**Kick-off: four-axis SCARA robot arm, 20 kg class**

We supply machine builders, who bolt our robots into assembly and packing cells under their own name. They lack an arm that moves heavy parts over a long reach and presses them home. We need 300 a year.

**Work**
- 20 kg at 1000 mm reach, 400 mm vertical stroke; load inertia about the tool axis up to 0.25 kg m².
- Shoulder sweep at least 210°, elbow at least 260°.
- Tool end at least 200 mm above the mounting face when raised, and at least 140 mm below it when lowered beside the pedestal.
- At least 7 m/s at the tool with both arm joints moving, 1500 mm/s vertically, 500°/s in rotation.
- 1035 N of short downward press force at any reach; 240 N side load at the tool end.
- Repeatability ±0.025 mm.
- The load must not fall when power fails.

**Fit**
- At most 65 kg and 1100 mm above the mounting face; hoisted by standard eyebolts.
- Existing pedestals: four M12, 136 mm apart lengthways and 180 mm across, centred 5 mm behind the shoulder axis. Two 8 mm dowels, 194 mm apart across, have that axis midway between them.
- Customers' tools clamp on a 22 h7 shaft, 40 mm long, with a 12 mm through bore.
- Three air lines for 6 mm tube and 20 user wires, from base to outer arm.
- Our present controller: 230 V single-phase, four servo axes, 1800 W of motors in total.

**Conditions**
- Indoors, 5 to 40 °C, dry factory dust, two shifts.
- The arm must meet ISO 10218-1.
- Customers change the arm's wiring on site, without soldering.

**Money**
- Works cost below EUR 8,000 without controller. Tooling below EUR 60,000 in all.

Processes and suppliers are open.

## Design

## What 1035 N at one metre does

Pressing down puts 1035 N x 1.0 m = 1035 N m on the shoulder. Pulling up with the same force is worse, since about 235 N m of arm weight adds to it: 1270 N m. The elbow sees about 520 N m. Stretched and loaded, the arm has an estimated 38 kg m² about the shoulder.

## Where to put the lift, the arms and the gears

The reach splits into 550 + 450 mm.

| Choice | Taken | Alternative, and why it loses |
|---|---|---|
| Lift | At the tool, about 23 kg moving | Lifting the whole arm: 57 kg is 560 N at rest, against 345 N rated from a 400 W motor |
| Outer arm | Above the inner | Below it, the raised tool ends 44 mm under the mounting face; the column must grow by about 250 mm |
| Reducers | Strain wave | Planetary: 1 arcmin of backlash is 0.29 mm at 1 m |
| Lift and roll | Ball screw beside a spline shaft | One shaft with screw and spline grooves: each roll move needs the lift motor to follow |
| Large housings | Sand castings | Die-casting tools for three large housings would break the tooling limit; the inner arm from solid starts as 30 kg of plate, and a closed box needs a second piece |

## Sharing out 1800 W

The motors are 800, 400, 400 and 200 W. Peak torque is three times rated; the roll's is capped.

| Axis | Needed | Given (rated / peak) | Bearing or guide |
|---|---|---|---|
| Shoulder, 80:1 | 300°/s in 0.6 s: 38 x 8.7 = 330 N m | 2.55 x 80 x 0.71 = 145 / 435 N m | 1270 of 2450 N m |
| Elbow, 80:1 | 360°/s in 0.25 s: about 6.3 x 25 = 158 N m | 72 / 216 N m | 520 of 1160 N m |
| Lift, 20 mm lead | 226 N held, 1035 N pressed | 345 / 1035 N | 1.55 of 5.6 kN per block |
| Roll, 50:1 | 600°/s in 0.1 s: 0.25 x 105 = 26 N m | 21 / 56 N m | 132 of 670 N m; 1500 x 0.148 = 222 at full speed, raised |

The reducers are rated at 206, 118 and 27 N m, above the motors' rated output. Motor speeds are 4000, 4800, 5100 and 5000 rpm, of 6000 allowed. The ball screw runs at 20 x 5100 = 102,000 d n, so it needs a high-speed nut, good for 130,000.

## Two joints that carry everything

Shoulder and elbow share one construction. The motor stands on the axis and drives a cup gear. A steel housing on the circular spline holds one crossed roller bearing: 90 x 130 x 16 at the shoulder, 70 x 100 x 13 at the elbow. Static tilting capacity at the shoulder is 45.3 kN x 108/2 mm = 2450 N m.

The bearing's outer ring is split, so a screwed ring must hold it shut. The shoulder moment lifts with 4 x 1270/0.108 = 47 kN; 36 M4 screws hold at least 76 kN. The housing's ring bolts come from the motor's side and leave the bearing seat unbroken.

The arm's shoulder hub is a bell over this unit, bored Ø150 in a Ø170 hub.

## A shaft that slides and turns

A Ø22 hollow spline shaft runs through a 70 mm nut, which the roll gear turns. A carriage holds the shaft's top in two angular contact bearings and rides on the ball nut. Screw and shaft stand 75 mm apart, so peak thrust makes 1035 x 0.075 = 78 N m. Two guide blocks, 50 mm apart, take it.

The holding brake sits on the screw itself, where a broken belt cannot bypass it. The load asks 23 x 9.81 x 0.02/2π = 0.72 N m; the brake gives 2.4.

## Making 300 a year

| Pieces | Material | Process | What it asks of the shape |
|---|---|---|---|
| Column, inner arm, outer arm frame | A356-T6 | Sand-cast, milled | Draft, cored rooms, seats milled afterwards |
| Top flange, riser and its cap, tower parts, carriage | 6061-T6 | Milled | Related seats bored in one set-up |
| Arm caps, plug, nose plate, roll pulley | 6061-T6 | Turned; pulley teeth milled | Round forms |
| Gear housings, roll lid, output flanges, spacers, clamp rings, sleeves, roll hub, shaft collar | C45 | Turned, ground where bearings or seals need it | Running faces accessible to the wheel |
| End stops | C45 | Milled | Flat bar sizes |
| Brackets, plates, lids | DC01 or S235 | Laser-cut, some bent | One thickness each |
| Covers and hood | ABS, 3 mm | Vacuum-formed, routed | 1.5 to 2° draft, rounded edges |
| Buffers | NBR | Cut from sheet | Flat rings |
| Belt tension bars; cover cleats; sensor board | S235; ABS; FR4 | Sawn and drilled; routed; two-layer board | Stock thicknesses |

Formed covers need only simple moulds; injection tools of this size would take much of the EUR 60,000. Motors, gear sets, bearings, screw, spline, rail, brake, belts, seals and sensors are bought.

## Wires that skip the inner arm

Both joint axes are filled by motor shafts. One Ø22 conduit therefore arches from the column to the outer arm, and the inner arm holds no wire. Twelve lines fill 49 % of its 19 mm bore: three motor, three resolver, one control, one user cable, three air tubes and an earth. The largest harness plug is 24 mm across its corners and passes the glands' M32 holes, so the harness changes as a unit.

## Assembly and access

1. The shoulder motor and its wave generator go on the top flange, and that on the column. The reducer unit is lowered over them while the motor turns slowly, then bolted through the column's open foot.
2. The inner arm is bolted on from above.
3. The outer arm is built on the bench: elbow, roll gear, belt motors, then the lift tower as a unit. The shaft and brake enter from below.
4. The outer arm is lowered on the elbow and bolted from underneath. Harness and covers follow.

Covers come off with the harness in place. The brake and lift belt leave from below once the nose plate is lowered. Changing the shoulder motor means lifting the robot off its pedestal; I accept this for a short column.

## Check against the brief

| Target | Verdict |
|---|---|
| 20 kg, 1000 mm, 400 mm | Reach and stroke met; drives sized for 20 kg |
| Load inertia 0.25 kg m² | Met: a 0.1 s ramp asks 26 N m of the drive's 56 at peak |
| Sweeps 210° and 260° | Met with the present pads: 240° and 290°. The new stops may take up to 15° at each end |
| Tool end +200 / −140 mm | Met: +235 / −165 mm |
| 7 m/s, 1500 mm/s, 500°/s | The motors reach 8.1 m/s, 1700 mm/s and 600°/s. The shaft at 8.1 m/s is to be tested: even raised it sees 1500 x 81/920 = 132 MPa, and the controller allows less speed the lower it goes, down to 3.3 m/s at full stroke. So 7 m/s holds only in the top 81 x (8.1/7)² - 81 = 27 mm, less the load centre's distance below the shaft's tip: the buyer must say whether that will do, or the shaft must grow above its tool end |
| 1035 N press | Missed: the drive gives it, but the shoulder hub's estimated stress is 130 of 165 MPa. That is 1.27 to yield, too little for a casting that bears the arm and flexes at every press: its wall must grow, by a fatigue calculation, at the cost of weight and perhaps of the riser's place. The rest of the structure is to be tested |
| 240 N side load | To be tested. At full stroke the grooved shaft sees about 240 x 481/920 = 125 MPa and bends at least 4 mm; the spline nut's moment, up to 240 x 0.516 = 124 N m here and 1500 x 0.116 = 174 N m at full speed, raised, must be held against its maker's rating |
| ±0.025 mm | To be tested |
| Load held | Met at rest, 3.3 times; stopping distance to be tested |
| 65 kg, 1100 mm | Met as drawn: 58 kg, 956 mm; the thicker hub and new stops must stay within the 7 kg left |
| Eyebolts | Met: three M10 threads in the inner arm, for DIN 580 eyebolts of 230 kg each |
| Pedestal, tool end, user lines | Met: bolts on 136 x 180 mm, dowels on 194; shaft end 22 h7, 41 mm long, bore 12; three air unions and 20 wires at each end; the air runs in 4 mm tube inside the robot |
| 230 V, 1800 W | Met |
| Temperature, dust, two shifts | To be tested, once the motors' mean torque and the lives of gears, bearings, screw and conduit are calculated for two shifts |
| ISO 10218-1 | Missed: the hard stops do not take a full-speed overrun. The stop circuit's performance level and moving the arm without drive power are still to be shown |
| Wiring changed on site | Met by plugs, push-in tubes, screwed earths and four plug-in spring terminals on the sensor board, where soldered leads would bar a change of sensor or brake on site |
| EUR 8,000; tooling EUR 60,000 | Not costed. Sand castings, formed covers, shared joint construction and laser-cut sheet serve it; quotes must settle both sums before release |

Three weak spots follow from my choices:

- **Hard stops.** They take an overrun at jogging speed, not the ½ x 38 x 5.24² = 520 J of a full-speed shoulder. On prototypes the controller slows each axis before its limit, and the cell's safety case must cover this. Before release, energy-absorbing stops that take full speed must replace the pads at both joints. They need travel, for which the brief's sweeps leave 15° at each end; whether that and the room at the pads suffice must still be shown.
- **Slender shaft.** The lower the shaft, the more the controller reduces acceleration and speed: both joints at full speed fling 20 kg outward with 20 x (5.24² x 0.55 + 11.52² x 0.45) = 1500 N. At half stroke that would be 1500 x 281/920 = 458 MPa in the shaft. The controller therefore holds side force times overhang to the raised shaft's 1500 x 81 N mm, and so the stress to 132 MPa. At full stroke this leaves 1500 x 81/481 = 253 N, and both joints together run at no more than √(81/481) = 41 % of full speed, or 3.3 m/s. These sums put the load's centre at the shaft's tip; 10 mm lower adds 1500 x 10/920 = 16 MPa, so the limit must count the real centre. Fatigue at the grooves and collar holes must be calculated too.
- **Arm flex.** The inner arm alone lets the tool sag an estimated 1 mm under 20 kg, hence about 5 mm at full press force. Press-fits need guided tooling; whether our customers can provide it hasn't been asked yet.

I haven't yet put the thicker hub and the new stops into the model that follows. Both hold up its release, and so does the speed limit until the controller has it.

design.py (build123d, millimetres) builds the pieces and their assembly, and ends with product, the parts list, where each made piece names the folder of its shop programs. Its other words: bodies: what moves as one, the first standing still; joins: how the copies of a body hold; joints: a tree, each at 0 in the pose drawn; couples: gears, screws, belts and cables; cables: drawn only; order: each copy with the way it comes from, and how far; show: about six seconds of the product at work; stands: false if it is held, hung or bolted down; mounted: what a wall, door or bench holds; edge: stands at a table's edge; carries: the load of its use; yearly: how many are made in a year; spec: the ratings, loads, sizes and flows of such a product; drives: what moves each axis; tools: tool points with their payload; unit: two parts of one bought reducer or screw. Part 1 of 5:

FILE: design.py
"""Four-axis SCARA robot: 550 + 450 reach, 400 stroke, 20 kg. The shoulder axis is the origin and the stretched arm points to -x."""

import functools
import math
from types import SimpleNamespace as Sizes

from build123d import *


def sin(angle):
    return math.sin(math.radians(angle))


def cos(angle):
    return math.cos(math.radians(angle))


def tan(angle):
    return math.tan(math.radians(angle))


def polar(radius, angle, x=0):
    return x + radius * cos(angle), radius * sin(angle)


def bolt_circle(diameter, count, start=0, x=0):
    return [polar(diameter / 2, start + 360 * k / count, x) for k in range(count)]


def both_sides(xs, y):
    return [(x, side * y) for x in xs for side in (-1, 1)]


UP = (Align.CENTER, Align.CENTER, Align.MIN)
DOWN = (Align.CENTER, Align.CENTER, Align.MAX)

# Axes
INNER_ARM, OUTER_ARM, STROKE, PAYLOAD = 550, 450, 400, 20
J1_RANGE, J2_RANGE, R_RANGE, J1_STOP, J2_STOP = 120, 145, 360, 123, 148

# Screws and fits, by thread diameter
PITCH = {3: 0.5, 4: 0.7, 5: 0.8, 6: 1, 8: 1.25, 10: 1.5}
CLEARANCE = {3: 3.4, 4: 4.5, 5: 5.5, 6: 6.6, 8: 9}
COUNTERBORE = {3: 6, 4: 8, 5: 10, 6: 11, 8: 14}
CAP_HEAD = {3: (5.5, 2.5), 4: (7, 3), 5: (8.5, 4), 6: (10, 5), 8: (13, 6)}  # ISO 4762: head, key
BUTTON_HEAD = {3: (5.7, 1.65, 2), 4: (7.6, 2.2, 2.5), 5: (9.5, 2.75, 3)}  # ISO 7380: head, height, key
SUNK_HEAD = {3: (6.72, 2), 4: (8.96, 2.5), 5: (11.2, 3)}  # ISO 10642: head, key
WASHER = {5: (5.3, 10, 1), 6: (6.4, 12, 1.6), 8: (8.4, 16, 1.6)}  # ISO 7089: bore, outside, thickness
NYLON_WASHER, LOCK_WASHER = {3: (3.2, 7, 0.5), 4: (4.3, 9, 0.8)}, (4.3, 8, 0.5)
LEAD_IN, EDGE_BREAK, PLAY = 0.5, 0.3, 0.04
DOWEL, DOWEL_L, DOWEL_HOLE, TIGHT = 6, 16, 8.5, 0.02
DOWEL_FLOAT = 0.5  # a dowel's room each way along its slot
O_CORD, O_DEEP, O_WIDE = 2, 1.6, 2.8
FINE_CORD, FINE_DEEP, FINE_WIDE = 1.5, 1.2, 2.1  # the O-rings beside a circular spline's bolts
DRAFT, POCKET_DRAFT = 1, 1.5

# Servo motors: 80 frame with pilot 70 on circle 90, 60 frame with pilot 50 on circle 70
MOTOR_800 = Sizes(watts=800, torque=2.55, side=80, flange=8, stator=115, cap=35, pilot=70, pcd=90, bolt=6, shaft=19, out=35, key=6, key_l=25, end=6, grams=(2400, 900, 250))
MOTOR_400 = Sizes(watts=400, torque=1.27, side=60, flange=7, stator=100, cap=30, pilot=50, pcd=70, bolt=5, shaft=14, out=30, key=5, key_l=20, end=5, grams=(1180, 380, 160))
MOTOR_200 = Sizes(watts=200, torque=0.64, side=60, flange=7, stator=72, cap=30, pilot=50, pcd=70, bolt=5, shaft=14, out=30, key=5, key_l=20, end=5, grams=(800, 240, 160))
MOTOR_PILOT, MOTOR_END_TAP, MOTOR_PEAK, MOTOR_KEY_Z, MOTOR_SHIELD, AIR_GAP = 3, 14, 3, 5, 12, 0.5
SOCKET_OUT, SOCKET_Y, SOCKET_D, SOCKET_L, PLUG_D, PLUG_L = 8, 9, 12, 8, 15, 28  # M12 x 1, coded
KEYWAY = {4: 1.8, 5: 2.3, 6: 2.8}  # DIN 6885: depth in the hub by key width

# Strain wave component sets. Long is from the circular spline's input face to the face of the cup's boss
GEAR_40 = Sizes(size=40, ratio=80, rated=206, od=135, w=17, pcd=120, start=0, bolt=6, pitch_d=101.6, long=45.6, boss=64, boss_t=8.5, bore=32, boss_pcd=50, boss_bolt=8, boss_bolts=8, hub_out=7.4, grams=(850, 340, 510))
GEAR_32 = Sizes(size=32, ratio=80, rated=118, od=110, w=14, pcd=100, start=0, bolt=5, pitch_d=81.3, long=37.8, boss=52, boss_t=6.8, bore=26, boss_pcd=40, boss_bolt=6, boss_bolts=8, hub_out=6.2, grams=(445, 178, 267))
GEAR_25 = Sizes(size=25, ratio=50, rated=27, od=85, w=7, pcd=75, start=15, bolt=3, pitch_d=63.5, long=17, boss=40, boss_t=3.4, bore=24, boss_pcd=32, boss_bolt=4, boss_bolts=12, cam_bore=28, grams=(125, 45, 70))
GEAR_BOLTS, GEAR_PILOT, GEAR_HUB, OLDHAM, GEAR_EFFICIENCY = 12, 3, 31.4, (40, 3), 0.71
GEAR_RELIEF = 2  # under a cup's rim and outside its pitch line; the stretched teeth reach 1.15 beyond that
HOLDING_SCREW = Sizes(d=3, long=16, grip=10.5, tap=7)  # two keep a circular spline in its housing until the ring bolts are in

# Crossed roller bearings, with the diameters of their abutments, their edges' chamfer and the root radius that it clears
# They tilt 2450, 1160 and 670 N m static; peak thrust at full reach asks 1270 of the shoulder's and 520 of the elbow's, the swung payload 130 of the roll's
CROSSED_90 = Sizes(bore=90, od=130, w=16, inner=98, outer=118, edge=1, root=0.8, kn=45.3, grams=(310, 440))
CROSSED_70 = Sizes(bore=70, od=100, w=13, inner=78, outer=90, edge=0.6, root=0.5, kn=27.7, grams=(145, 205))
CROSSED_50 = Sizes(bore=50, od=80, w=13, inner=57, outer=72, edge=0.6, kn=20.9, grams=(110, 160))
RACE_PLAY = 0.05

# Presser flanges of the split outer rings, 0.6 to 0.7 of their width thick. Each nose is ground to its own bearing, to leave the nip under the rim.
# At the screws' least preload the rings are held shut with 76, 42 and 21 kN, against the 47, 25 and 8 kN that those moments lift
CLAMP_90 = Sizes(t=10, nose=1.5, screw=4, long=12, count=36, pcd=138)
CLAMP_70 = Sizes(t=9, nose=1.5, screw=4, long=12, count=20, pcd=110)
CLAMP_50 = Sizes(t=8, nose=1, screw=3, long=10, count=12, pcd=87)
CLAMP_NIP, CLAMP_PLAY, CLAMP_EDGE, CLAMP_GAP, CLAMP_CORNER = 0.05, 0.1, 0.3, 1, 2

# Shoulder and elbow joints, measured from the seat toward the output
J1 = Sizes(gear=GEAR_40, bearing=CROSSED_90, clamp=CLAMP_90, speed=300, motor=MOTOR_800, motor_z=-23, ring=158, ring_t=25, ring_bolt=45, body=148, face=69, spacer=5, web=12,
           spigot=50, bore=26, out_pcd=74, bolt=8, land=40, seal=72, washer=22, o_in=108, o_out=85)
J2 = Sizes(gear=GEAR_32, bearing=CROSSED_70, clamp=CLAMP_70, speed=360, motor=MOTOR_400, motor_z=-22, ring=132, ring_t=21, ring_bolt=35, body=120, face=63, spacer=10, web=14,
           spigot=40, bore=20, out_pcd=56, bolt=6, land=30, seal=52, washer=18, o_in=88, o_out=65)
HOUSING_GAP, HOUSING_TAP = 0.1, 12.5
SPACER_TIGHT, OUTPUT_SPIGOT, OUTPUT_BOLT_L, CUP_SCREW_L = 0.03, 5, 25, 20
SEAL_W, SEAL_Z, END_SCREW_L = 7, 5, 16
SEAL_LEAD = Sizes(deep=1.6, long=3.5)  # the lead-in of a lip seal's land, to ISO 6194-1
END_WASHER_T = 4  # hardened washers, which bridge the hubs' bores at the shafts' ends

# Column
FOOT_T, FOOT_FRONT, FOOT_BACK, FOOT_CORNER = 20, -83, 93, 20
FOOT_HALF = 110
FOOT_HOLES, FOOT_HOLE, FOOT_SPOT = both_sides((-63, 73), 90), 14, 26  # M12 floor bolts on 136 x 180
FOOT_RELIEF = (18, 6)  # under each floor bolt, for the fixture's nuts
FOOT_PINS, FOOT_PIN = both_sides((0,), 97), 8  # locating holes
COLUMN_R, COLUMN_H, COLUMN_BACK, FLANK = 85, 259, 87, 20
COLUMN_WALL, COLUMN_LIP, COLUMN_NECK, COLUMN_SPIGOT, SPIGOT_H, SPIGOT_PLAY = 12, 24, 134, 140, 3, 0.2  # the neck clears the shoulder's ring bolts
COLUMN_PCD, COLUMN_SINK = 152, 11.5
COLUMN_BOLTS, COLUMN_DOWEL = bolt_circle(COLUMN_PCD, 6), (0, COLUMN_PCD / 2)
FLOOR_PLATE_T, FLOOR_RECESS, FLOOR_INSET, FLOOR_SCREWS = 1.5, 4.5, 1, bolt_circle(158, 4)
BOX_BACK, BOX_HALF, BOX_LOW = 145, 34, 97
BOX_WALL, BOX_WINDOW = 10, (113, 168)
LOW_GLAND_X, TOP_GLAND_X, GLAND_BOSS, GLAND_BOSS_H = 119, 123, 45, 3
LID_T = 2  # stiff enough for the tumbler
LID_ROWS, LID_Y = (115, 184, 253, 322), 29
PANEL_T, PANEL_Z, PANEL_H, PANEL_W = 3, 58.5, 71, 104
PANEL_WINDOW, PANEL_SCREWS = (58, 78), both_sides((-26, 26), 46)  # up and across the panel
PANEL_UNIONS, PANEL_DSUB = [(up, -29) for up in (-16, 2, 20)], (0, 29)
RACK_T, RACK_HALF, RACK_LOW, RACK_SHELF, RACK_END = 2, 21, 140, 215, 128  # the connectors' rack in the box
RACK_SCREWS, BASE_EARTHS = [(-15, 178), (15, 178)], [(5, 194), (-5, 194)]
RACK_J1_Z, RACK_ARM_X, RACK_POWER_Y, RACK_SIGNAL_Y = 155, 111, 9, -10

# Top flange, riser and shoulder stops
FLANGE_R, FLANGE_T, FLANGE_RIM, FLANGE_BOSS, EAR_BLEND = 106, 23, 20, 92, 20
MOTOR_SEAT = 106
J1_Z = COLUMN_H + FLANGE_T
RISER_X, RISER_H, RISER_CAP = 125, 45, 30
DUCT_FRONT, DUCT_BACK, DUCT_HALF, DUCT_CORNER = 104, 140, 18, 8
RISER_BOLTS, RISER_SINK, RISER_TAP = both_sides((112,), 24) + both_sides((134,), 23), 5.5, 12.5
J1_SENSOR_Z, J1_TARGET_OUT, J1_TARGET_D, J1_TARGET_L = 320, 2, 5, 10
STOP_R, STOP_ANGLE, STOP_L, STOP_W, STOP_CORNER, STOP_BOLTS, STOP_PAD_Z = 92, 30, 40, 18, 3, (-12, 2), 13.5
STOP_H, STOP_TAP = 24, 14
SHOULDER_PAD, ELBOW_PAD = Sizes(d=15, t=4, stud=5, stud_l=7), Sizes(d=11, t=4, stud=4, stud_l=4)

# Inner arm, with z = 0 on its ledge
LEDGE_Z, BEAM_HALF, BEAM_UP, BEAM_DOWN, KEEL_HALF, KEEL_TAPER = 314, 60, 57, 32, 58, 10
SHOULDER_R, SHOULDER_BLEND, SHOULDER_SKIRT, SHOULDER_TOP, SHOULDER_LOW, NECK_LOW, SWEEP_R = 85, 50, 81, 56.5, -6, -10, 106
ELBOW_R, ELBOW_BLEND, ELBOW_SKIRT, ELBOW_TOP, ELBOW_LOW = 76, 20, 73, 55.5, -31
BEAM_WALL, BEAM_RIBS, RIB_T, RIB_WINDOW, HUB_WINDOW = 10, (-200, -370), 8, (68, 40, 16), (60, 22, 20)  # windows: width, height, z
HUB_GAP, SHOULDER_WELL, ELBOW_WELL, LUG_X = 1.5, 96, 104, -89
SHOULDER_ROOM = J1.body + 2  # the hub's bore; its wall carries the arm's moment
DECK_D, DECK_TOP, DECK_ROOT = 154, 60, 2  # the hub's roof rises into the shoulder cap
SKIRT_BLEND = 20  # from the shoulder's skirt into the keel: a sharp corner would tear in the mould and crack under load
NECK_END, HUB_ROOT = 164, 4  # the neck's end round the housing's ring, and the root radius there and round the arm's seat
KEEL_LOW, KEEL_REACH = -30.5, 118  # the keel is faced where it swings over the top flange
PLUG_X, PLUG_HEAD, PLUG_H, PLUG_HOLE, PLUG_SEAT, PLUG_TIGHT = -303, 36, 5, 30, 56, 0.07
ELBOW_STOP_X, ELBOW_STOP_Z, ELBOW_STOP_H, ELBOW_STOP_BOLTS, ELBOW_PAD_Z = -411, 54, 23, (-8, 8), 14
LIFT_POINTS, LIFT_THREAD, LIFT_TAP, LIFT_BOSS, LIFT_SEAT = [*both_sides((-440,), 38), (-225, 0)], 10, 19, 26, 55.5  # for three DIN 580 eyebolts round the centre of mass
J2_TARGET_R, J2_TARGET_ANGLE = 72, 40
SHOULDER_CAP = Sizes(d=162, t=6, well=SHOULDER_WELL, pcd=146, screw=3, dish=2, spigot=6, wall=4, groove=2, recess=DECK_D + 3)
ELBOW_CAP = Sizes(d=135, t=3, well=ELBOW_WELL, pcd=119, screw=3, dish=0, spigot=7, wall=6, groove=2)
CAP_SCREWS, CAP_TAP, CAP_PLAY = 6, 9, 0.1

# Outer arm, with x = 0 on the elbow axis and z = 0 on its underside
FRAME_Z, ARM_HALF, NOSE_X, BULGE_R, RIM = 376, 52.5, -454.5, 73.5, 80
SHAFT_X, SCREW_X = -OUTER_ARM, -375
FLOOR, FRAME_WALL, TONGUE, SHELF, SHELF_HALF, SHELF_FRONT, BAY_HALF, BAY_ENDS = 12, 8, 92, 62, 32, -392, 46.5, (-462, -30)
FLOOR_SKIN, TONGUE_END, LUG_ANGLE, LUG_R, LUG_D, TAIL_SCREW_Z, MOTOR_BOSS = 2, -62, 30, 66, 14, 86, 82
ACCESSORY_X, ACCESSORY_Z = (-398, -378), 40
SHELF_Y = 39  # line of all screws in the shelves
R_SENSOR, J2_SENSOR = (SHAFT_X + 43.5, 32.5), (-J2_TARGET_R, 0)
ROLL_BOSS, ROLL_BOSS_Z, ROLL_ROOM, ROLL_TAP = 46, 41, 68, 8

# Covers
DECK, TOWER_X, TOWER_TOP, TOWER_SLOPE, TOWER_BEND, TOWER_BLEND = 180, -345.5, 580.5, 4.4, 3700, 30
COVER_WALL, COVER_GAP, COVER_SEAM, COVER_SPLIT, COVER_SCREW_YS, COVER_PLAY = 3, 0.3, 0.15, 0.3, (10, 23), 1.5
CLEAT_L, CLEAT_T, CLEAT_H, CLEAT_HOOK, CLEAT_GAP, CLEAT_XS = 20, 6, 28, 8, 0.5, (-440, -290, -200, -110)
COVER_EDGE, COVER_DRAFT, HOOD_EDGE, HOOD_DRAFT = 7, 2, 5, 1.5  # rounded edges and draft of formed sheet
HOOD_HALF, HOOD_X, HOOD_TOP, HOOD_SLOPE = 48.5, 4, 248, 8
HOOD_LOW, HOOD_FRONT, HOOD_GAP = 171, -349.5, 0.5  # the hood laps inside the cover
SAW_D, SAW_OFF, SAW_TOP = 80, 10, 260.5  # where the saw that opens the cover for the hood runs out
HOOD_FACE = Pos(0, 0, HOOD_TOP) * Rot(0, HOOD_SLOPE, 0)  # the sizes below lie on this face
HOOD_WINDOW, HOOD_SCREWS, HOOD_STAY_X = (-50.5, 34.5, 30.5, 6), both_sides((-40, 14), 36), -312  # front, back, half width, corner
HOOD_GLAND, HOOD_UNIONS, HOOD_DSUB, HOOD_TAB_ANGLE = -26.5, [(0, -22), (12, -8), (12, 12)], 27, 35

# Belts and motor plates
BELT_PITCH, BELT_BACK, BELT_LAND = 5, 1.17, 0.57  # HTD 5M
BELT_TOOTH = [(0.57, 1.95), (1.2, 1.45), (1.49, 0.55), (1.6, 0.17), (1.9, 0)]
GROOVE_DEEP, GROOVE_R, GROOVE_FLANK, GROOVE_TIP = 2.16, 1.6, 6, 0.48
PULLEY_RIM, PULLEY_HUB, PULLEY_REACH, PULLEY_SCREW = 1, 27, 17, 5
Z_BELT, R_BELT = Sizes(teeth=22, length=370, wide=15, z=46), Sizes(teeth=34, length=800, wide=9, z=55)
Z_MOTOR_X = SCREW_X + (Z_BELT.length - Z_BELT.teeth * BELT_PITCH) / 2
R_MOTOR_X = SHAFT_X + (R_BELT.length - R_BELT.teeth * BELT_PITCH) / 2
PLATE_L, PLATE_HALF, PLATE_T, PLATE_SLOTS, PLATE_SLIDE = 72, 45.5, 6, both_sides((-24, 24), SHELF_Y), 6
BAR, BAR_X, JACK_Z, JACK_L = 10, -48, 4, 25

# Lift
SCREW_D, SCREW_LEAD, SCREW_JOURNAL, SCREW_END, SCREW_LOW, SCREW_KEY, SCREW_TAP, Z_SPEED, Z_THRUST = 20, 20, 15, 12, 21, (4, 28), 12, 1700, 345
SCREW_NUT, SHAFT_NUT, CIRCLIP = Sizes(bore=15, od=25, h=7), Sizes(bore=20, od=32, h=9), Sizes(groove=14.3, t=1, lug=3.6, wide=2.2, gap=3.3)
NUT_D, NUT_L, NUT_FLANGE, NUT_FLANGE_T, NUT_FLATS, NUT_SINK, NUT_TAP = 39, 47, 62, 10, 46, 5.5, 13
NUT_BOLTS = [polar(25, a) for a in (60, 120, 240, 300)]
SCREW_BEARING, SHAFT_BEARING = Sizes(bore=15, od=32, w=9), Sizes(bore=20, od=37, w=9)
NIP, SCREW_PASS = 0.2, 22  # paired bearings stand proud of their seats, so that their plates clamp them; the screw's way through retainer and head
BASE_T, BASE_TAP, BASE_FRONT, BASE_STEP, BASE_BACK, BASE_BOLTS, BASE_DOWELS = 21, 10, -22, 28, 62, both_sides((34, 56), SHELF_Y), both_sides((45,), SHELF_Y)
RETAINER_T, RETAINER, RETAINER_BOLTS, LOW_BUFFER_D, LOW_BUFFER_T = 3, (43, 50), both_sides((-15, 15), 18), 42, 10
UPRIGHT_Y, UPRIGHT_T, UPRIGHT_FRONT, UPRIGHT_W, UPRIGHT_TOP, UPRIGHT_EDGE = 38, 8, -49, 72, 566, 7
UPRIGHT_RELIEF = 0.5  # the uprights' sawn ends stand back, so that the base alone seats the tower on the frame
UPRIGHT_BOLTS, UPRIGHT_DOWELS, UPRIGHT_TAP, RAIL_SHOULDER = (-5.5, 6.5), (-16, 17), 14.5, (6, 2.5)
HEAD_T, HEAD_SEAT, HEAD_TAP, TOP_SHOULDER = 14, 12, 8, 555
RAIL_X, RAIL_W, RAIL_H, RAIL_PITCH, RAIL_HOLES, RAIL_SINK = -39, 15, 10, 40, 13, 4.5
BLOCK_H, BLOCK_W, BLOCK_L, BLOCK_STEEL, BLOCK_GAP, BLOCK_HOLES = 16, 32, 42, 27, 4, both_sides((-12.5, 12.5), 10)
BLOCK_ZS = (-18, 32)  # above the carriage's underside. Peak thrust, 75 off the screw, puts 1.55 kN on each block, of 5.6 static
CARRIAGE_Z, CARRIAGE_T, CARRIAGE_HALF, CARRIAGE_NOSE, CARRIAGE_ARC, CARRIAGE_BACK = 508, 30, 29, 22.5, 45, 23
WEB_T, WEB_ENDS, WEB_PAST, WEB_LIP = 8.5, (-57.5, -23.5), 14, 2
KEEPER_T, KEEPER_R, KEEPER_BOLTS = 3, 20.5, both_sides((-12, 12), 21)
BRAKE_D, BRAKE_H, BRAKE_BORE, BRAKE_DISC, BRAKE_BOLTS = 56, 29, 28, (42, 3, 2.5), bolt_circle(48, 3)  # 2.4 N m against the 0.7 of payload, shaft and carriage
BRAKE_HUB, BRAKE_FLOAT, BRAKE_TAP, HUB_WASHER = 19, 0.3, 8, (CLEARANCE[5], 18, END_WASHER_T)  # the disc floats on the square hub
BRAKE_PLATE_T, BRAKE_PLATE, BRAKE_PLATE_SCREWS = 3, (-28.5, 40, 42, 22, 6), both_sides((-10, 26), 35)  # front, back, half width, front and rear corners
BRAKE_LEAD, LEAD_NOTCH = Sizes(angle=-30, z=18, d=5, out=4), (12, 10)  # the lead's root on the brake's side; depth and width of its way up through the frame's floor

# Tool shaft and roll drive
SHAFT_D, SHAFT_BORE, SHAFT_TIP, SHAFT_NECK, SHAFT_TOP = 22, 12, -141, (-100, -97), 548  # tool end 22 h7 for a split clamp
SPLINE_NUT, SPLINE_L, SPLINE_FLANGE, SPLINE_FLANGE_Z, SPLINE_BALL, SPLINE_PCD, SPLINE_ROWS, SPLINE_START = 32, 70, 49, (4, 10), 3, 23.2, 3, -68
R_SPEED, R_RATED, R_PEAK = 600, 21, 56
R_BOSS_Z, SPLINE_CIRCLE, SPLINE_SINK, SLEEVE_TAP = 18, 41, (7.4, 4.2), 8
SPLINE_DOWEL = Sizes(d=4, long=12, z=4.5, angle=45)  # ISO 8734, hardened; the two alone bear the peak torque, at 110 MPa of shear
SPLINE_BOLTS, SPLINE_DOWELS = bolt_circle(SPLINE_CIRCLE, 6, 15), bolt_circle(SPLINE_CIRCLE, 2, SPLINE_DOWEL.angle)
ROLL, R_CLAMP_FLAT = Sizes(bearing=CROSSED_50, clamp=CLAMP_50, body=95), 46  # the presser flange is the neck between frame and nose plate
INPUT_BEARING, INPUT_SHOULDER, INPUT_RING = Sizes(bore=45, od=58, w=10), (49, 54, 2), Sizes(t=0.8, wide=3.25, groove=59.2, groove_w=0.9, rim=2.2, gap=6)
LID_FLANGE, LID_BOSS, LID_PLAY, LID_O_RING, LID_GROOVE_Z = 6, 67, 0.1, 82, 1.9
GREASE_PORT, GREASE_WAY = 4, (5, 5, 1.5)  # one port fills and the other vents; length, width and depth of the way from each to the teeth
TUBE_BORE, TUBE_TAPER, R_SEAL = 22.4, (0.4, 1.5), Sizes(od=32, w=4, sunk=0.3)  # the centre tube parts the gear's grease from the shaft
HUB_BORE, HUB_PILOT, HUB_BOLTS, R_PULLEY_BORE, R_PULLEY_FLANGE, R_PULLEY_TOP, R_TARGET_D, R_TARGET_L = 25, 2, bolt_circle(39, 4), 32.6, 57, 60, 4, 8
NOSE_D, NOSE_LOW, NOSE_TOP, NOSE_SCREWS, NOSE_TAP = 116, -11, -4, bolt_circle(49, 3), 5.8
SLEEVE_D, SLEEVE_STEP, SLEEVE_END, SLEEVE_LOW, SLEEVE_FLANGE, WIPER_SEAT, WIPER_D, WIPER_H, WIPER_LIP = 38, -60.5, 35, -68, -8, 27, 31, 3, 1.5
COLLAR_Z, COLLAR_H, COLLAR_D, COLLAR_LIP, COLLAR_RIM, BUFFER_D, BUFFER_BORE, BUFFER_T = -95, 11.5, 25, 27, 1.5, 30, 21.4, 5

# Harness
CONDUIT, GLAND_THREAD, GLAND_THREAD_L, GLAND_D, GLAND_FLATS, GLAND_H = 22, 32, 15, 45, 40, 40.5  # M32 x 1.5
GLAND_BASE, GLAND_NUT, GLAND_CONE, GLAND_LOCK = 6.5, (9, 12.5), 32, (36, 4)
CONDUIT_STRAIGHT, CONDUIT_CREST, CONDUIT_BEND, CONDUIT_FALL, CABLE_STUB = 70, (-347, 0, 865), 232, 40, 20
MOTOR_LEAD, RESOLVER_LEAD, USER_LEAD, WIRE, EARTH_WIRE, AIR_LINE = 4, 3.5, 5.5, 3, 2.5, 4  # robot-grade lines with thin ETFE insulation
TAB_T, TAB_R, TAB_W, TAB_H = 2.5, 25, 14, 28
UNION_THREAD, UNION_HOLE, UNION_NUT, UNION_OUT, UNION_IN, TUBE = 12, 12.3, (14, 4), 10.5, 14, 6  # M12 x 1, for 6 mm air tube
DSUB_CUT, DSUB_PITCH, DSUB_FLANGE, DSUB_SHELL, DSUB_BACK, DSUB_POST = (42, 11.5), 47, (53, 12.5, 1), (38.4, 8, 6), 11, 5  # D-sub 25
POWER_CONNECTOR, SIGNAL_CONNECTOR = Sizes(long=18, wide=14, back=10, out=20), Sizes(long=22, wide=10, back=8, out=15)  # 4 x 3 at 4.2 pitch, 9 x 4 at 2.2; both pass an M32 hole
CONNECTOR_LIP, CONNECTOR_BARB, CONNECTOR_PLAY, USER_PLUG, TERMINAL_T, TERMINAL_L = 1.5, 0.6, 0.1, (22, 6, 8), 0.8, 12
SENSOR_D, SENSOR_L, SENSOR_GAP, SENSOR_SEAT = 8, 22, 1, 20  # M8 x 1; the gap is set by its thread and locked by its nut, whose seat takes a 13 socket
CLIP, CLIP_H, CLIP_WALL, CLIP_XS = 19, 7.5, 1.5, (-295, -175)
BRACKET_T, BRACKET_HALF, BRACKET_X, BRACKET_TOE, BRACKET_SCREW_X, BRACKET_NOTCH = 4, 41, -62, -94, -85, (26, 52)
GROMMET_Z, GROMMET, ARM_EARTH = 195, Sizes(bore=26, hole=32, od=36, lip=2), (-30, 160)
BOARD_INPUTS, BOARD_MOUTH, BOARD_CORNER = (14, 0, -14), 3.5, 2  # roll sensor, elbow sensor, brake
BOARD_TERMINAL = Sizes(long=18, plug=11, pitch=2.5)  # the plug's part of the length comes off with its lead
BOARD_Z, BOARD_W, BOARD_H, BOARD_T, BOARD_HOLES, BOARD_POST = 118, 64, 48, 1.6, both_sides((-20, 20), 28), 6
STAY_T, STAY_W, STAY_X, STAY_TOE, STAY_SCREWS = 3, 30, -321, -345, both_sides((-337,), 8)


# Features that many pieces share. Each hole enters at the current locations and runs down.


def turned(profile):
    """A solid of revolution from its half section, as (radius, z)."""
    with BuildPart() as solid:
        with BuildSketch(Plane.XZ):
            with BuildLine():
                Polyline(*profile, close=True)
            make_face()
        revolve(axis=Axis.Z)
    return solid.part


def ring(bore, d, z, height):
    return turned([(bore / 2, z), (d / 2, z), (d / 2, z + height), (bore / 2, z + height)])


def at(points, z):
    return Locations(*[(x, y, z) for x, y in points])


def under(points, z):
    return Locations(*[Pos(x, y, z) * Rot(180, 0, 0) for x, y in points])


def facing(origin, way):
    return Plane(origin, z_dir=way).location


def hole(d, depth, above=0):
    add(turned([(0, above), (d / 2, above), (d / 2, -depth), (0, -depth)]), mode=Mode.SUBTRACT)


def seat(d, depth):
    add(turned([(0, 0), (d / 2 + LEAD_IN, 0), (d / 2, -LEAD_IN), (d / 2, -depth), (0, -depth)]), mode=Mode.SUBTRACT)


def tapped(d, depth, above=0):
    core, deep = (d - PITCH[d]) / 2, depth + 3 * PITCH[d]
    add(turned([(0, above), (d / 2, above), (d / 2, -depth), (core, -depth), (core, -deep), (0, -deep)]), mode=Mode.SUBTRACT)


def counterbored(d, sink, depth, above=0):
    r, head = CLEARANCE[d] / 2, COUNTERBORE[d] / 2
    add(turned([(0, above), (head, above), (head, -sink), (r, -sink), (r, -depth), (0, -depth)]), mode=Mode.SUBTRACT)


def countersunk(d, depth, above=0):
    r, head = CLEARANCE[d] / 2, SUNK_HEAD[d][0] / 2
    add(turned([(0, above), (head + above, above), (r, r - head), (r, -depth), (0, -depth)]), mode=Mode.SUBTRACT)


def dowelled():
    hole(DOWEL - TIGHT, DOWEL_HOLE)
    hole(DOWEL - 0.2, DOWEL_HOLE + 1)


def keyway(d, key, length):
    with Locations((0, 0, 0)):
        Box(d / 2 + KEYWAY[key], key, length, align=(Align.MIN, Align.CENTER, Align.CENTER), mode=Mode.SUBTRACT)


def motor_bolts(motor, x=0):
    return bolt_circle(motor.pcd, 4, 45, x)


def gear_bolts(gear, x=0):
    return bolt_circle(gear.pcd, GEAR_BOLTS, gear.start, x)


def between_bolts(gear):
    """Two opposite places on a circular spline's circle, each midway between two bolts."""
    return bolt_circle(gear.pcd, 2, gear.start + 2.5 * 360 / GEAR_BOLTS)


def clamp_bolts(clamp, x=0):
    return bolt_circle(clamp.pcd, clamp.count, 180 / clamp.count, x)


def cup_bolts(gear):
    return bolt_circle(gear.boss_pcd, gear.boss_bolts)


def output_dowels(joint, x=0):
    return bolt_circle(joint.out_pcd, 2, 90, x)


def output_bolts(joint, x=0):
    """Twelve places, less the two dowels'."""
    return [place for k, place in enumerate(bolt_circle(joint.out_pcd, 12, 90, x)) if k % 6]


def groove_radius(o_ring, cord=O_CORD, wide=O_WIDE):
    """The inner wall of a face groove."""
    return (o_ring + cord - wide) / 2


def seat_groove(joint):
    return groove_radius(joint.o_in, FINE_CORD, FINE_WIDE)


def relief_radius(joint):
    return joint.gear.pitch_d / 2 + GEAR_RELIEF


def gear_seat(joint):
    """The circular spline's pilot with its O-ring, the room for the cup's stretched rim, the lip seal's seat and the motor's pilot, in line."""
    relief, seal, low = relief_radius(joint), joint.seal / 2, -GEAR_PILOT - GEAR_RELIEF
    pilot, groove, c = joint.gear.od / 2, seat_groove(joint), LEAD_IN
    add(turned([(0, 0), (pilot + c, 0), (pilot, -c), (pilot, -GEAR_PILOT), (groove + FINE_WIDE, -GEAR_PILOT), (groove + FINE_WIDE, -GEAR_PILOT - FINE_DEEP), (groove, -GEAR_PILOT - FINE_DEEP),
                (groove, -GEAR_PILOT), (relief, -GEAR_PILOT), (relief, low), (seal + c, low), (seal, low - c), (seal, joint.motor_z + SEAL_Z), (joint.motor.pilot / 2, joint.motor_z + SEAL_Z),
                (joint.motor.pilot / 2, joint.motor_z), (0, joint.motor_z)]), mode=Mode.SUBTRACT)


# Base


def column_plan(inset):
    """Round in front, with two flanks that run back to the rear face."""
    r, back = COLUMN_R - inset, COLUMN_BACK - 1 - inset
    x, y = polar(r, 90 - FLANK)
    half = y - (back - 1 - x) * tan(FLANK)
    with BuildSketch() as plan:
        with BuildLine():
            Polyline((x, -y), (back - 1, -half), (back, 0), (back - 1, half), (x, y))
            ThreePointArc((x, y), (-r, 0), (x, -y))
        make_face()
        if inset:
            fillet([v for v in plan.vertices() if abs(v.Y) > 1 and v.X > back - 2], 8)
    return plan.sketch


def foot_plan():
    lean = FOOT_HALF * tan(DRAFT)
    with BuildSketch() as plan:
        Polygon((FOOT_FRONT - lean, 0), (FOOT_FRONT, -FOOT_HALF), (FOOT_BACK - lean, -FOOT_HALF), (FOOT_BACK, 0), (FOOT_BACK - lean, FOOT_HALF), (FOOT_FRONT, FOOT_HALF), align=None)
        fillet([v for v in plan.vertices() if abs(v.Y) > 1], FOOT_CORNER)
        with Locations((-FLANGE_R, 0)):
            front = Rectangle(FLANGE_R, 2 * FLANGE_R, mode=Mode.PRIVATE)
        add(front & Circle(FLANGE_R, mode=Mode.PRIVATE))
    return plan.sketch


def column_outside():
    """Column, foot and junction box. The mould parts on the middle plane, so level faces fall away from it by the draft."""
    with BuildPart() as body:
        extrude(foot_plan(), 2 * FOOT_T)
        with BuildSketch(Plane.YZ):
            Polygon((-FOOT_HALF - 1, 0), (FOOT_HALF + 1, 0), (FOOT_HALF + 1, FOOT_T - 0.5), (0, FOOT_T + 1.5), (-FOOT_HALF - 1, FOOT_T - 0.5), align=None)
        extrude(amount=2 * FLANGE_R, both=True, mode=Mode.INTERSECT)
        extrude(column_plan(0), COLUMN_H)
        with BuildSketch(Plane.YZ.offset(COLUMN_BACK - BOX_WALL)):
            Polygon((-BOX_HALF, BOX_LOW), (0, BOX_LOW - BOX_HALF * tan(DRAFT)), (BOX_HALF, BOX_LOW), (BOX_HALF, COLUMN_H), (-BOX_HALF, COLUMN_H), align=None)
        extrude(amount=BOX_BACK - COLUMN_BACK + BOX_WALL)
        with Locations((LOW_GLAND_X, 0, BOX_LOW - GLAND_BOSS_H)):
            Cylinder(GLAND_BOSS / 2, BOX_WALL, align=UP)
        with Locations((COLUMN_BACK, 0, PANEL_Z)):
            Box(BOX_WALL, PANEL_W - 2, PANEL_H - 3, align=(Align.MAX, Align.CENTER, Align.CENTER))
    return body.part


def column_inside(past=5):
    """The motor's room, the box's room and the windows to the rear"""
    neck, room = COLUMN_H - COLUMN_LIP, BOX_HALF - BOX_WALL
    with BuildPart() as inside:
        extrude(Pos(0, 0, -past) * column_plan(COLUMN_WALL), neck + past)
        fillet(inside.faces().sort_by(Axis.Z)[-1].edges(), 4)
        Cylinder(COLUMN_NECK / 2, COLUMN_H + past, align=UP)
        with BuildSketch(Plane.YZ.offset(COLUMN_BACK)):
            with Locations((0, BOX_LOW + BOX_WALL)):
                RectangleRounded(2 * room, COLUMN_H + past + 6 - BOX_LOW - BOX_WALL, 5, align=(Align.CENTER, Align.MIN))
        extrude(amount=BOX_BACK - COLUMN_BACK + past)
        with BuildSketch(Plane.YZ.offset(COLUMN_R / 2)):
            with Locations((0, sum(BOX_WINDOW) / 2)):
                RectangleRounded(2 * room - 4, BOX_WINDOW[1] - BOX_WINDOW[0], 8)
            with Locations((0, PANEL_Z)):
                RectangleRounded(*PANEL_WINDOW[::-1], 5)
        extrude(amount=COLUMN_BACK - COLUMN_R / 2 + 5)
    return inside.part


def rear(x, points):
    """Places on a face that looks to the rear, from (y, z)."""
    return [facing((x, y, z), (1, 0, 0)) for y, z in points]


LID_SCREWS = [(side * LID_Y, z) for z in LID_ROWS for side in (-1, 1)]
COLUMN_TAPS = rear(COLUMN_BACK, [(y, PANEL_Z + up) for up, y in PANEL_SCREWS] + RACK_SCREWS + BASE_EARTHS)


def make_column():
    with BuildPart() as column:
        add(column_outside())
        with Locations((0, 0, COLUMN_H)):  # spigot for the top flange
            r, h = (COLUMN_SPIGOT - SPIGOT_PLAY) / 2, SPIGOT_H - 0.5
            add(turned([(0, 0), (r, 0), (r, h - LEAD_IN), (r - LEAD_IN, h), (0, h)]))
        add(column_inside(), mode=Mode.SUBTRACT)
        extrude(column_plan(FLOOR_INSET), FLOOR_RECESS, dir=(0, 0, 1), mode=Mode.SUBTRACT)
        with under(FLOOR_SCREWS, FLOOR_RECESS):
            tapped(4, 8)
        with at(FOOT_HOLES, FOOT_T - 1.5):
            hole(FOOT_HOLE, FOOT_T)
            hole(FOOT_SPOT, 0, above=4)
        with under(FOOT_HOLES, 0):
            r, deep = FOOT_RELIEF[0] / 2, FOOT_RELIEF[1]
            add(turned([(0, 0), (r, 0), (r, -deep), (0, -deep - r / tan(59))]), mode=Mode.SUBTRACT)
        with at(FOOT_PINS, FOOT_T):
            hole(FOOT_PIN, FOOT_T, above=2)
        with at(COLUMN_BOLTS, COLUMN_H):
            tapped(8, 17)
        with at([COLUMN_DOWEL], COLUMN_H):
            dowelled()
        with at([(LOW_GLAND_X, 0)], BOX_LOW + BOX_WALL):  # M32 x 1.5
            hole(GLAND_THREAD, BOX_WALL + GLAND_BOSS_H)
        with Locations(*rear(BOX_BACK, LID_SCREWS[:-2])):
            tapped(4, 9)
        with Locations(*COLUMN_TAPS):
            tapped(4, 8.5)
    return column.part


def make_floor_plate():
    """It shuts the column from below"""
    with BuildPart() as plate:
        extrude(column_plan(FLOOR_INSET + 0.5), FLOOR_PLATE_T, dir=(0, 0, 1))
        with at(FLOOR_SCREWS, FLOOR_PLATE_T):
            hole(CLEARANCE[4], FLOOR_PLATE_T)
    return plate.part


def flange_plan():
    with BuildSketch() as plan:
        Circle(FLANGE_R)
        root = BOX_HALF + BOX_BACK * tan(FLANK)
        Polygon((0, -root), (BOX_BACK, -BOX_HALF), (BOX_BACK, BOX_HALF), (0, root), align=None)
        fillet([v for v in plan.vertices() if 1 < abs(v.Y) and 0 < v.X < FLANGE_R], EAR_BLEND)
    return plan.sketch


STOP_PLACES = [Rot(0, 0, side * STOP_ANGLE) * Pos(STOP_R, 0, 0) * Rot(0, 0, side * 90) for side in (-1, 1)]
STOP_SCREWS = [tuple((place * Pos(x, 0, 0)).position)[:2] for place in STOP_PLACES for x in STOP_BOLTS]


def flange_land():
    """What stands above the rim: the reducer's boss and the ear, with pockets that take the stops' blows."""
    with BuildSketch() as land:
        with Locations((COLUMN_BACK, 0)):
            Rectangle(FLANGE_R, 2 * FLANGE_R, align=(Align.MIN, Align.CENTER))
        add(flange_plan(), mode=Mode.INTERSECT)
        Circle(FLANGE_BOSS)
        with Locations(*STOP_PLACES):
            RectangleRounded(STOP_L + 0.2, STOP_W + 0.2, STOP_CORNER + 0.1, mode=Mode.SUBTRACT)
    return land.sketch


def duct_plan(back=DUCT_BACK):
    with BuildSketch() as plan:
        with Locations((DUCT_FRONT, 0)):
            RectangleRounded(back - DUCT_FRONT, 2 * DUCT_HALF, DUCT_CORNER, align=(Align.MIN, Align.CENTER))
    return plan.sketch


def make_top_flange():
    with BuildPart() as flange:
        extrude(flange_plan(), FLANGE_RIM)
        extrude(flange_land(), FLANGE_T)
        extrude(duct_plan(), FLANGE_T, mode=Mode.SUBTRACT)
        with at([(0, 0)], FLANGE_T):
            gear_seat(J1)
        with at(gear_bolts(J1.gear), FLANGE_T):
            hole(CLEARANCE[J1.gear.bolt], FLANGE_T)
        with at(COLUMN_BOLTS, FLANGE_T):
            counterbored(8, COLUMN_SINK, FLANGE_T)
        with at(STOP_SCREWS, FLANGE_RIM):
            tapped(6, STOP_TAP)
        with at(RISER_BOLTS, FLANGE_T):
            tapped(5, RISER_TAP)
        r = COLUMN_SPIGOT / 2  # the groove for the column's spigot; the ring bolts' washers lie on its floor
        add(turned([(MOTOR_SEAT / 2, 0), (r + LEAD_IN, 0), (r, LEAD_IN), (r, SPIGOT_H), (MOTOR_SEAT / 2, SPIGOT_H)]), mode=Mode.SUBTRACT)
        with under(motor_bolts(J1.motor), 0):
            tapped(J1.motor.bolt, 10)
        with under([COLUMN_DOWEL], 0):
            dowelled()
    return flange.part


def riser_plan():
    with BuildSketch() as plan:
        with BuildLine():
            Polyline((RISER_X, -BOX_HALF), (BOX_BACK, -BOX_HALF), (BOX_BACK, BOX_HALF), (RISER_X, BOX_HALF))
            ThreePointArc((RISER_X, BOX_HALF), (RISER_X - BOX_HALF, 0), (RISER_X, -BOX_HALF))
        make_face()
    return plan.sketch


RISER_TAPS = rear(BOX_BACK, [(y, z - J1_Z) for y, z in LID_SCREWS[-2:]])


def make_riser():
    with BuildPart() as riser:
        extrude(riser_plan(), RISER_H)
        extrude(duct_plan(BOX_BACK + 2 * DUCT_CORNER), RISER_H, mode=Mode.SUBTRACT)
        with at(RISER_BOLTS, RISER_H):
            hole(CLEARANCE[5], RISER_H)
        with Locations(*RISER_TAPS):
            tapped(4, 8)
        with Locations(*rear(DUCT_FRONT, [(0, J1_SENSOR_Z - J1_Z)])):
            hole(SENSOR_D, DUCT_FRONT - COLUMN_R)
    return riser.part


def make_riser_cap():
    with BuildPart() as cap:
        extrude(riser_plan(), RISER_CAP)
        with under([(TOP_GLAND_X, 0)], 0):  # M32 x 1.5
            hole(GLAND_THREAD, RISER_CAP)
            seat(2 * DUCT_HALF, RISER_CAP - GLAND_THREAD_L - 2)
        with at(RISER_BOLTS, RISER_CAP):
            counterbored(5, RISER_SINK, RISER_CAP)
    return cap.part


def make_box_lid():
    """Flat, with x along its height."""
    with BuildPart() as lid:
        with BuildSketch():
            RectangleRounded(J1_Z + RISER_H - BOX_LOW, 2 * BOX_HALF, 2, align=(Align.MIN, Align.CENTER))
            with Locations(*[(z - BOX_LOW, y) for y, z in LID_SCREWS]):
                Circle(CLEARANCE[4] / 2, mode=Mode.SUBTRACT)
        extrude(amount=LID_T)
    return lid.part


def dsub_screws(x, y, turn):
    return [(x + side * DSUB_PITCH / 2 * cos(turn), y + side * DSUB_PITCH / 2 * sin(turn)) for side in (-1, 1)]


USER_UNIONS, USER_DSUB = [(up, -y) for up, y in PANEL_UNIONS], (PANEL_DSUB[0], -PANEL_DSUB[1])


def make_user_panel():
    with BuildPart() as panel:
        with BuildSketch():
            RectangleRounded(PANEL_H, PANEL_W, 3)
            with Locations(USER_DSUB):
                RectangleRounded(*DSUB_CUT, 1.5, mode=Mode.SUBTRACT)
        extrude(amount=PANEL_T)
        for points, d in ((PANEL_SCREWS, CLEARANCE[4]), (USER_UNIONS, UNION_HOLE), (dsub_screws(*USER_DSUB, 0), 3)):
            with at(points, PANEL_T):
                hole(d, PANEL_T)
    return panel.part


def make_shoulder_stop():
    with BuildPart() as stop:
        with BuildSketch():
            RectangleRounded(STOP_L, STOP_W, STOP_CORNER)
        extrude(amount=STOP_H)
        with at([(x, 0) for x in STOP_BOLTS], STOP_H):
            counterbored(6, 6.5, STOP_H)
        with Locations(*rear(STOP_L / 2, [(0, STOP_PAD_Z)])):
            tapped(SHOULDER_PAD.stud, SHOULDER_PAD.stud_l + 1.5)
    return stop.part


# Joints, with z = 0 on the seat and the output up


def bearing_top(joint):
    return joint.face - joint.spacer


def bearing_low(joint):
    return bearing_top(joint) - joint.bearing.w


def cup_face(joint):
    return joint.gear.long - GEAR_PILOT


def gear_top(joint):
    return joint.gear.w - GEAR_PILOT


def housing_top(joint):
    return bearing_top(joint) + joint.clamp.nose - CLAMP_NIP


def clamp_grip(clamp):
    """From the nose to the screws' sunk heads."""
    return clamp.t - clamp.screw


def clamp_tap(clamp):
    return clamp.long - clamp_grip(clamp) + clamp.nose + 1.5


def output_tap(joint):
    return OUTPUT_BOLT_L - joint.web + 0.5


def cup_tap(joint):
    return CUP_SCREW_L - joint.gear.boss_t + 2


def seal_sleeve_profile(joint):
    """From the motor's shoulder to the wave generator's hub."""
    bore, r, c, end = joint.motor.shaft / 2 + PLAY / 4, joint.land / 2, LEAD_IN, -GEAR_PILOT - joint.gear.hub_out - joint.motor_z - MOTOR_PILOT
    return [(bore + c, 0), (r - SEAL_LEAD.deep, 0), (r, SEAL_LEAD.long), (r, end), (bore, end), (bore, c)]


def make_seal_sleeve(joint):
    """The lip seal's land; it also sets the wave generator's depth"""
    with BuildPart() as sleeve:
        add(turned(seal_sleeve_profile(joint)))
        keyway(joint.motor.shaft, joint.motor.key, joint.motor.out)
    return sleeve.part


def make_j1_seal_sleeve():
    return make_seal_sleeve(J1)

def make_j2_seal_sleeve():
    return make_seal_sleeve(J2)


def housing_profile(joint):
    """The outside upward, then the inside downward."""
    ring, body, race, pilot, room, c = joint.ring / 2, joint.body / 2, joint.bearing.od / 2, joint.gear.od / 2, relief_radius(joint), LEAD_IN
    top, low, step = housing_top(joint), bearing_low(joint), joint.bearing.outer / 2
    return [(ring, HOUSING_GAP), (ring, joint.ring_t), (body, joint.ring_t), (body, top - c), (body - c, top),
            (race + c, top), (race, top - c), (race, low), (step, low), (step, low - 2), (room, low - 2), (room, gear_top(joint)), (pilot, gear_top(joint)), (pilot, HOUSING_GAP + c), (pilot + c, HOUSING_GAP)]


def make_housing(joint):
    """It sits on the circular spline and carries the crossed roller bearing. The ring bolts come from the motor's side, so the bearing's seat is unbroken."""
    with BuildPart() as housing:
        add(turned(housing_profile(joint)))
        with at(clamp_bolts(joint.clamp), housing_top(joint)):
            tapped(joint.clamp.screw, clamp_tap(joint.clamp))
        with under(gear_bolts(joint.gear), gear_top(joint)):
            tapped(joint.gear.bolt, HOUSING_TAP)
        with under(between_bolts(joint.gear), gear_top(joint)):
            tapped(HOLDING_SCREW.d, HOLDING_SCREW.tap)
    return housing.part


def make_j1_housing():
    return make_housing(J1)


def make_j2_housing():
    return make_housing(J2)


def output_profile(joint):
    """From the spigot down the outside to the cup's pilot; the O-ring lies in the step at the journal's end."""
    bore, spigot, journal, shoulder, boss, pilot, c = joint.bore / 2, (joint.spigot - PLAY) / 2, joint.bearing.bore / 2, joint.bearing.inner / 2, joint.gear.boss / 2, (joint.gear.bore - PLAY / 2) / 2, LEAD_IN
    top, groove, cup = joint.face + OUTPUT_SPIGOT, groove_radius(joint.o_out), cup_face(joint)
    return [(bore, top), (spigot - c, top), (spigot, top - c), (spigot, joint.face), (groove, joint.face), (groove, joint.face - O_DEEP), (journal - c, joint.face - O_DEEP), (journal, joint.face - O_DEEP - c),
            (journal, bearing_low(joint)), (shoulder, bearing_low(joint)), (shoulder, cup + 0.5), (boss, cup + 0.5), (boss, cup), (pilot, cup), (pilot, cup - OUTPUT_SPIGOT + c), (pilot - c, cup - OUTPUT_SPIGOT),
            (bore, cup - OUTPUT_SPIGOT)]


def make_output_flange(joint):
    """Between the flexspline and the arm; its shoulder keeps both in the bearing"""
    with BuildPart() as flange:
        add(turned(output_profile(joint)))
        shoulder = flange.edges().filter_by(GeomType.CIRCLE).filter_by_position(Axis.Z, bearing_low(joint) - 0.1, bearing_low(joint) + 0.1)
        fillet(shoulder.sort_by(SortBy.RADIUS)[0], joint.bearing.root)
        with at(output_bolts(joint), joint.face):
            tapped(joint.bolt, output_tap(joint))
        with at(output_dowels(joint), joint.face):
            dowelled()
        with under(cup_bolts(joint.gear), cup_face(joint)):
            tapped(joint.gear.boss_bolt, cup_tap(joint))
    return flange.part


def make_j1_output_flange():
    return make_output_flange(J1)


def make_j2_output_flange():
    return make_output_flange(J2)


def spacer_profile(joint):
    bore, r = (joint.bearing.bore - SPACER_TIGHT) / 2, joint.bearing.inner / 2
    return [(bore + LEAD_IN, 0), (r, 0), (r, joint.spacer), (bore, joint.spacer), (bore, LEAD_IN)]


def make_spacer(joint):
    """Through it the arm clamps the bearing's inner ring"""
    with BuildPart() as spacer:
        add(turned(spacer_profile(joint)))
    return spacer.part


def make_j1_spacer():
    return make_spacer(J1)


def make_j2_spacer():
    return make_spacer(J2)


def clamp_profile(joint):
    """With z = 0 on the bearing: from the nose up the outside, and back to the bore."""
    bore, nose, r, c = joint.bearing.outer / 2, (joint.bearing.od - CLAMP_PLAY) / 2, joint.body / 2, CLAMP_EDGE
    step, top = joint.clamp.nose, joint.clamp.t
    return [(bore, 0), (nose - c, 0), (nose, c), (nose, step), (r, step), (r, top - c), (r - c, top), (bore, top)]


def make_clamp_ring(joint):
    """The presser flange: its nose enters the seat and shuts the bearing's split outer ring"""
    with BuildPart() as clamp:
        add(turned(clamp_profile(joint)))
        with at(clamp_bolts(joint.clamp), joint.clamp.t):
            counterbored(joint.clamp.screw, joint.clamp.screw, joint.clamp.t)
    return clamp.part


def make_j1_clamp_ring():
    return make_clamp_ring(J1)


def make_j2_clamp_ring():
    return make_clamp_ring(J2)


# Inner arm

J1_FACE, J2_FACE = J1_Z + J1.face - LEDGE_Z, FRAME_Z - J2.face - LEDGE_Z
J2_RING_LOW, J1_CLAMP_ROOM = FRAME_Z - J2.ring_t - HUB_GAP - LEDGE_Z, J1_Z + bearing_top(J1) + J1.clamp.t + CLAMP_GAP - LEDGE_Z
J1_CLAMP_GROOVE = (J1.bearing.outer - 2 * (HUB_ROOT - CLAMP_GAP), SHOULDER_ROOM)
J1_TARGET_HOLE = SHOULDER_R - J1.body / 2  # through the hub's wall
J1_TARGET, J2_TARGET = rear(SHOULDER_R, [(0, J1_SENSOR_Z - LEDGE_Z)]), polar(J2_TARGET_R, J2_TARGET_ANGLE, -INNER_ARM)


def inner_arm_plan():
    with BuildSketch() as plan:
        Rectangle(INNER_ARM, 2 * BEAM_HALF, align=(Align.MAX, Align.CENTER))
        Circle(SHOULDER_R)
        with Locations((-INNER_ARM, 0)):
            Circle(ELBOW_R)
        for blend, ends in ((SHOULDER_BLEND, (-SHOULDER_R, 0)), (ELBOW_BLEND, (-INNER_ARM, ELBOW_R - INNER_ARM))):
            fillet([v for v in plan.vertices() if abs(abs(v.Y) - BEAM_HALF) < 0.01 and ends[0] < v.X < ends[1]], blend)
    return plan.sketch


def skirt_plan():
    with BuildSketch() as plan:
        Rectangle(SWEEP_R, 2 * KEEL_HALF, align=(Align.MAX, Align.CENTER))
        Circle(SHOULDER_SKIRT)
        fillet([v for v in plan.vertices() if abs(abs(v.Y) - KEEL_HALF) < 0.01 and v.X > -SHOULDER_SKIRT], SKIRT_BLEND)
    return plan.sketch


def inner_arm_outside():
    """The mould parts on the ledge: the beam rises from it with draft, the keel and the skirts taper below."""
    lean = BEAM_DOWN * tan(KEEL_TAPER)
    with BuildPart() as body:
        extrude(inner_arm_plan(), BEAM_UP, taper=DRAFT)
        with BuildSketch(Plane.YZ.offset(-INNER_ARM)):
            Polygon((-KEEL_HALF, 0), (lean - KEEL_HALF, -BEAM_DOWN), (KEEL_HALF - lean, -BEAM_DOWN), (KEEL_HALF, 0), align=None)
        extrude(amount=INNER_ARM - SHOULDER_R / 2)
        with Locations((0, 0, -BEAM_DOWN)):
            Cone(SHOULDER_SKIRT + 2, SHOULDER_SKIRT - 2, BEAM_DOWN + SHOULDER_LOW, align=UP, mode=Mode.SUBTRACT)
        extrude(Rot(180, 0, 0) * skirt_plan(), -SHOULDER_LOW, taper=KEEL_TAPER)
        with Locations((-INNER_ARM, 0, 0)):
            Cone(ELBOW_SKIRT - lean, ELBOW_SKIRT, BEAM_DOWN, align=DOWN)
    return body.part


def inner_arm_inside():
    """The beam's room with two ribs; at its ends it opens into the hubs"""
    half, top, low = BEAM_HALF - BEAM_WALL, BEAM_UP - BEAM_WALL, BEAM_WALL - BEAM_DOWN
    keel = KEEL_HALF - BEAM_WALL + low * tan(KEEL_TAPER)
    with BuildPart() as inside:
        with BuildSketch(Plane.YZ.offset(ELBOW_R + 3 - INNER_ARM)) as section:
            Polygon((-keel, low), (keel, low), (half, 5), (half, top), (-half, top), (-half, 5), align=None)
            fillet([v for v in section.vertices() if abs(v.Y - 5) > 1], 6)
        extrude(amount=INNER_ARM - ELBOW_R - 3 - SHOULDER_R)
        with Locations((-SWEEP_R - BEAM_WALL, 0, NECK_LOW + BEAM_WALL)):
            Box(SWEEP_R, 2 * BEAM_HALF, BEAM_DOWN, align=(Align.MIN, Align.CENTER, Align.MAX), mode=Mode.SUBTRACT)
        with at([(x, 0) for x in BEAM_RIBS], 0):
            Box(RIB_T, 2 * BEAM_HALF, 2 * BEAM_UP, mode=Mode.SUBTRACT)
        with BuildSketch(Plane.XY.offset(top)):  # bosses under the elbow stop and the lifting threads
            with Locations((ELBOW_STOP_X, 0)):
                SlotCenterToCenter(2 * ELBOW_STOP_BOLTS[1], STOP_W, rotation=90)
            for x, y in LIFT_POINTS:
                with Locations((x, 1.2 * y)):
                    SlotCenterToCenter(0.4 * abs(y) + 1, LIFT_BOSS - 4, rotation=90)
        extrude(amount=LIFT_SEAT - LIFT_TAP - 7.5 - top, mode=Mode.SUBTRACT)
        with BuildSketch(Plane.YZ.offset(J2.spigot - INNER_ARM)):
            with Locations((0, HUB_WINDOW[2])):
                SlotOverall(*HUB_WINDOW[:2])
        extrude(amount=INNER_ARM - J2.spigot - J1.spigot)
        with BuildSketch(Plane.YZ.offset(BEAM_RIBS[1] - RIB_T)):
            with Locations((0, RIB_WINDOW[2])):
                SlotOverall(*RIB_WINDOW[:2])
        extrude(amount=BEAM_RIBS[0] - BEAM_RIBS[1] + 2 * RIB_T)
    return inside.part


def stop_sweep():
    """The room under the neck through which the stops pass. The lug that is left meets their pads face to face."""
    swing, reach = 180 - J1_STOP - STOP_ANGLE, STOP_L / 2 + SHOULDER_PAD.t
    side = lambda x: (-x - reach * sin(swing)) * tan(swing) - reach * cos(swing)
    far = -SWEEP_R - 10
    with BuildSketch() as sweep:
        Circle(SWEEP_R)
        Polygon((LUG_X, -side(LUG_X)), (LUG_X, side(LUG_X)), (far, side(far)), (far, -side(far)), align=None, mode=Mode.SUBTRACT)
        fillet([v for v in sweep.vertices() if v.X < LUG_X - 1], STOP_CORNER + 0.2)
    return sweep.sketch


STOP_SKEW = 180 - J2_STOP
STOP_FLANK = ARM_HALF - (FRAME_Z + RIM - LEDGE_Z - ELBOW_STOP_Z - ELBOW_PAD_Z) * tan(DRAFT)  # the outer arm's half width at the pads' height
ELBOW_STOP_HALF = ((INNER_ARM + ELBOW_STOP_X) * sin(STOP_SKEW) - STOP_FLANK - ELBOW_PAD.t) / cos(STOP_SKEW)


def elbow_stop_plan(play=0):
    """Its ends are skewed, so that the outer arm's flank meets each pad square."""
    x, skew = STOP_W / 2, STOP_W / 2 * tan(STOP_SKEW)
    with BuildSketch() as plan:
        Polygon((-x, skew - ELBOW_STOP_HALF), (x, -skew - ELBOW_STOP_HALF), (x, ELBOW_STOP_HALF + skew), (-x, ELBOW_STOP_HALF - skew), align=None)
        fillet(plan.vertices(), STOP_CORNER)
        if play:
            offset(amount=play)
    return plan.sketch


def clamp_groove():
    """The room of the shoulder's presser flange, round the arm's seat"""
    with BuildPart() as groove:
        add(ring(*J1_CLAMP_GROOVE, J1_FACE, J1_CLAMP_ROOM - J1_FACE))
        for side, corner in ((0, HUB_ROOT), (-1, CLAMP_CORNER)):
            fillet(groove.faces().sort_by(Axis.Z)[-1].edges().sort_by(SortBy.RADIUS)[side], corner)
    return groove.part


def neck_room():
    """The room under the shoulder's skirt; the neck runs out into its round corner."""
    with BuildPart() as room:
        with at([(0, 0)], SHOULDER_LOW):
            Cylinder(NECK_END / 2, BEAM_DOWN, align=DOWN)
        fillet(room.faces().sort_by(Axis.Z)[-1].edges(), HUB_ROOT)
    return room.part


def deck():
    """The boss on the shoulder's hub, with a round root"""
    r = DECK_D / 2
    with BuildPart() as boss:
        with at([(0, 0)], SHOULDER_TOP):
            Cylinder(r + 2 * DECK_ROOT, 1, align=DOWN)
            Cylinder(r, DECK_TOP - SHOULDER_TOP, align=UP)
        fillet(boss.edges().filter_by(GeomType.CIRCLE).group_by(Axis.Z)[1].sort_by(SortBy.RADIUS)[0], DECK_ROOT)
    return boss.part
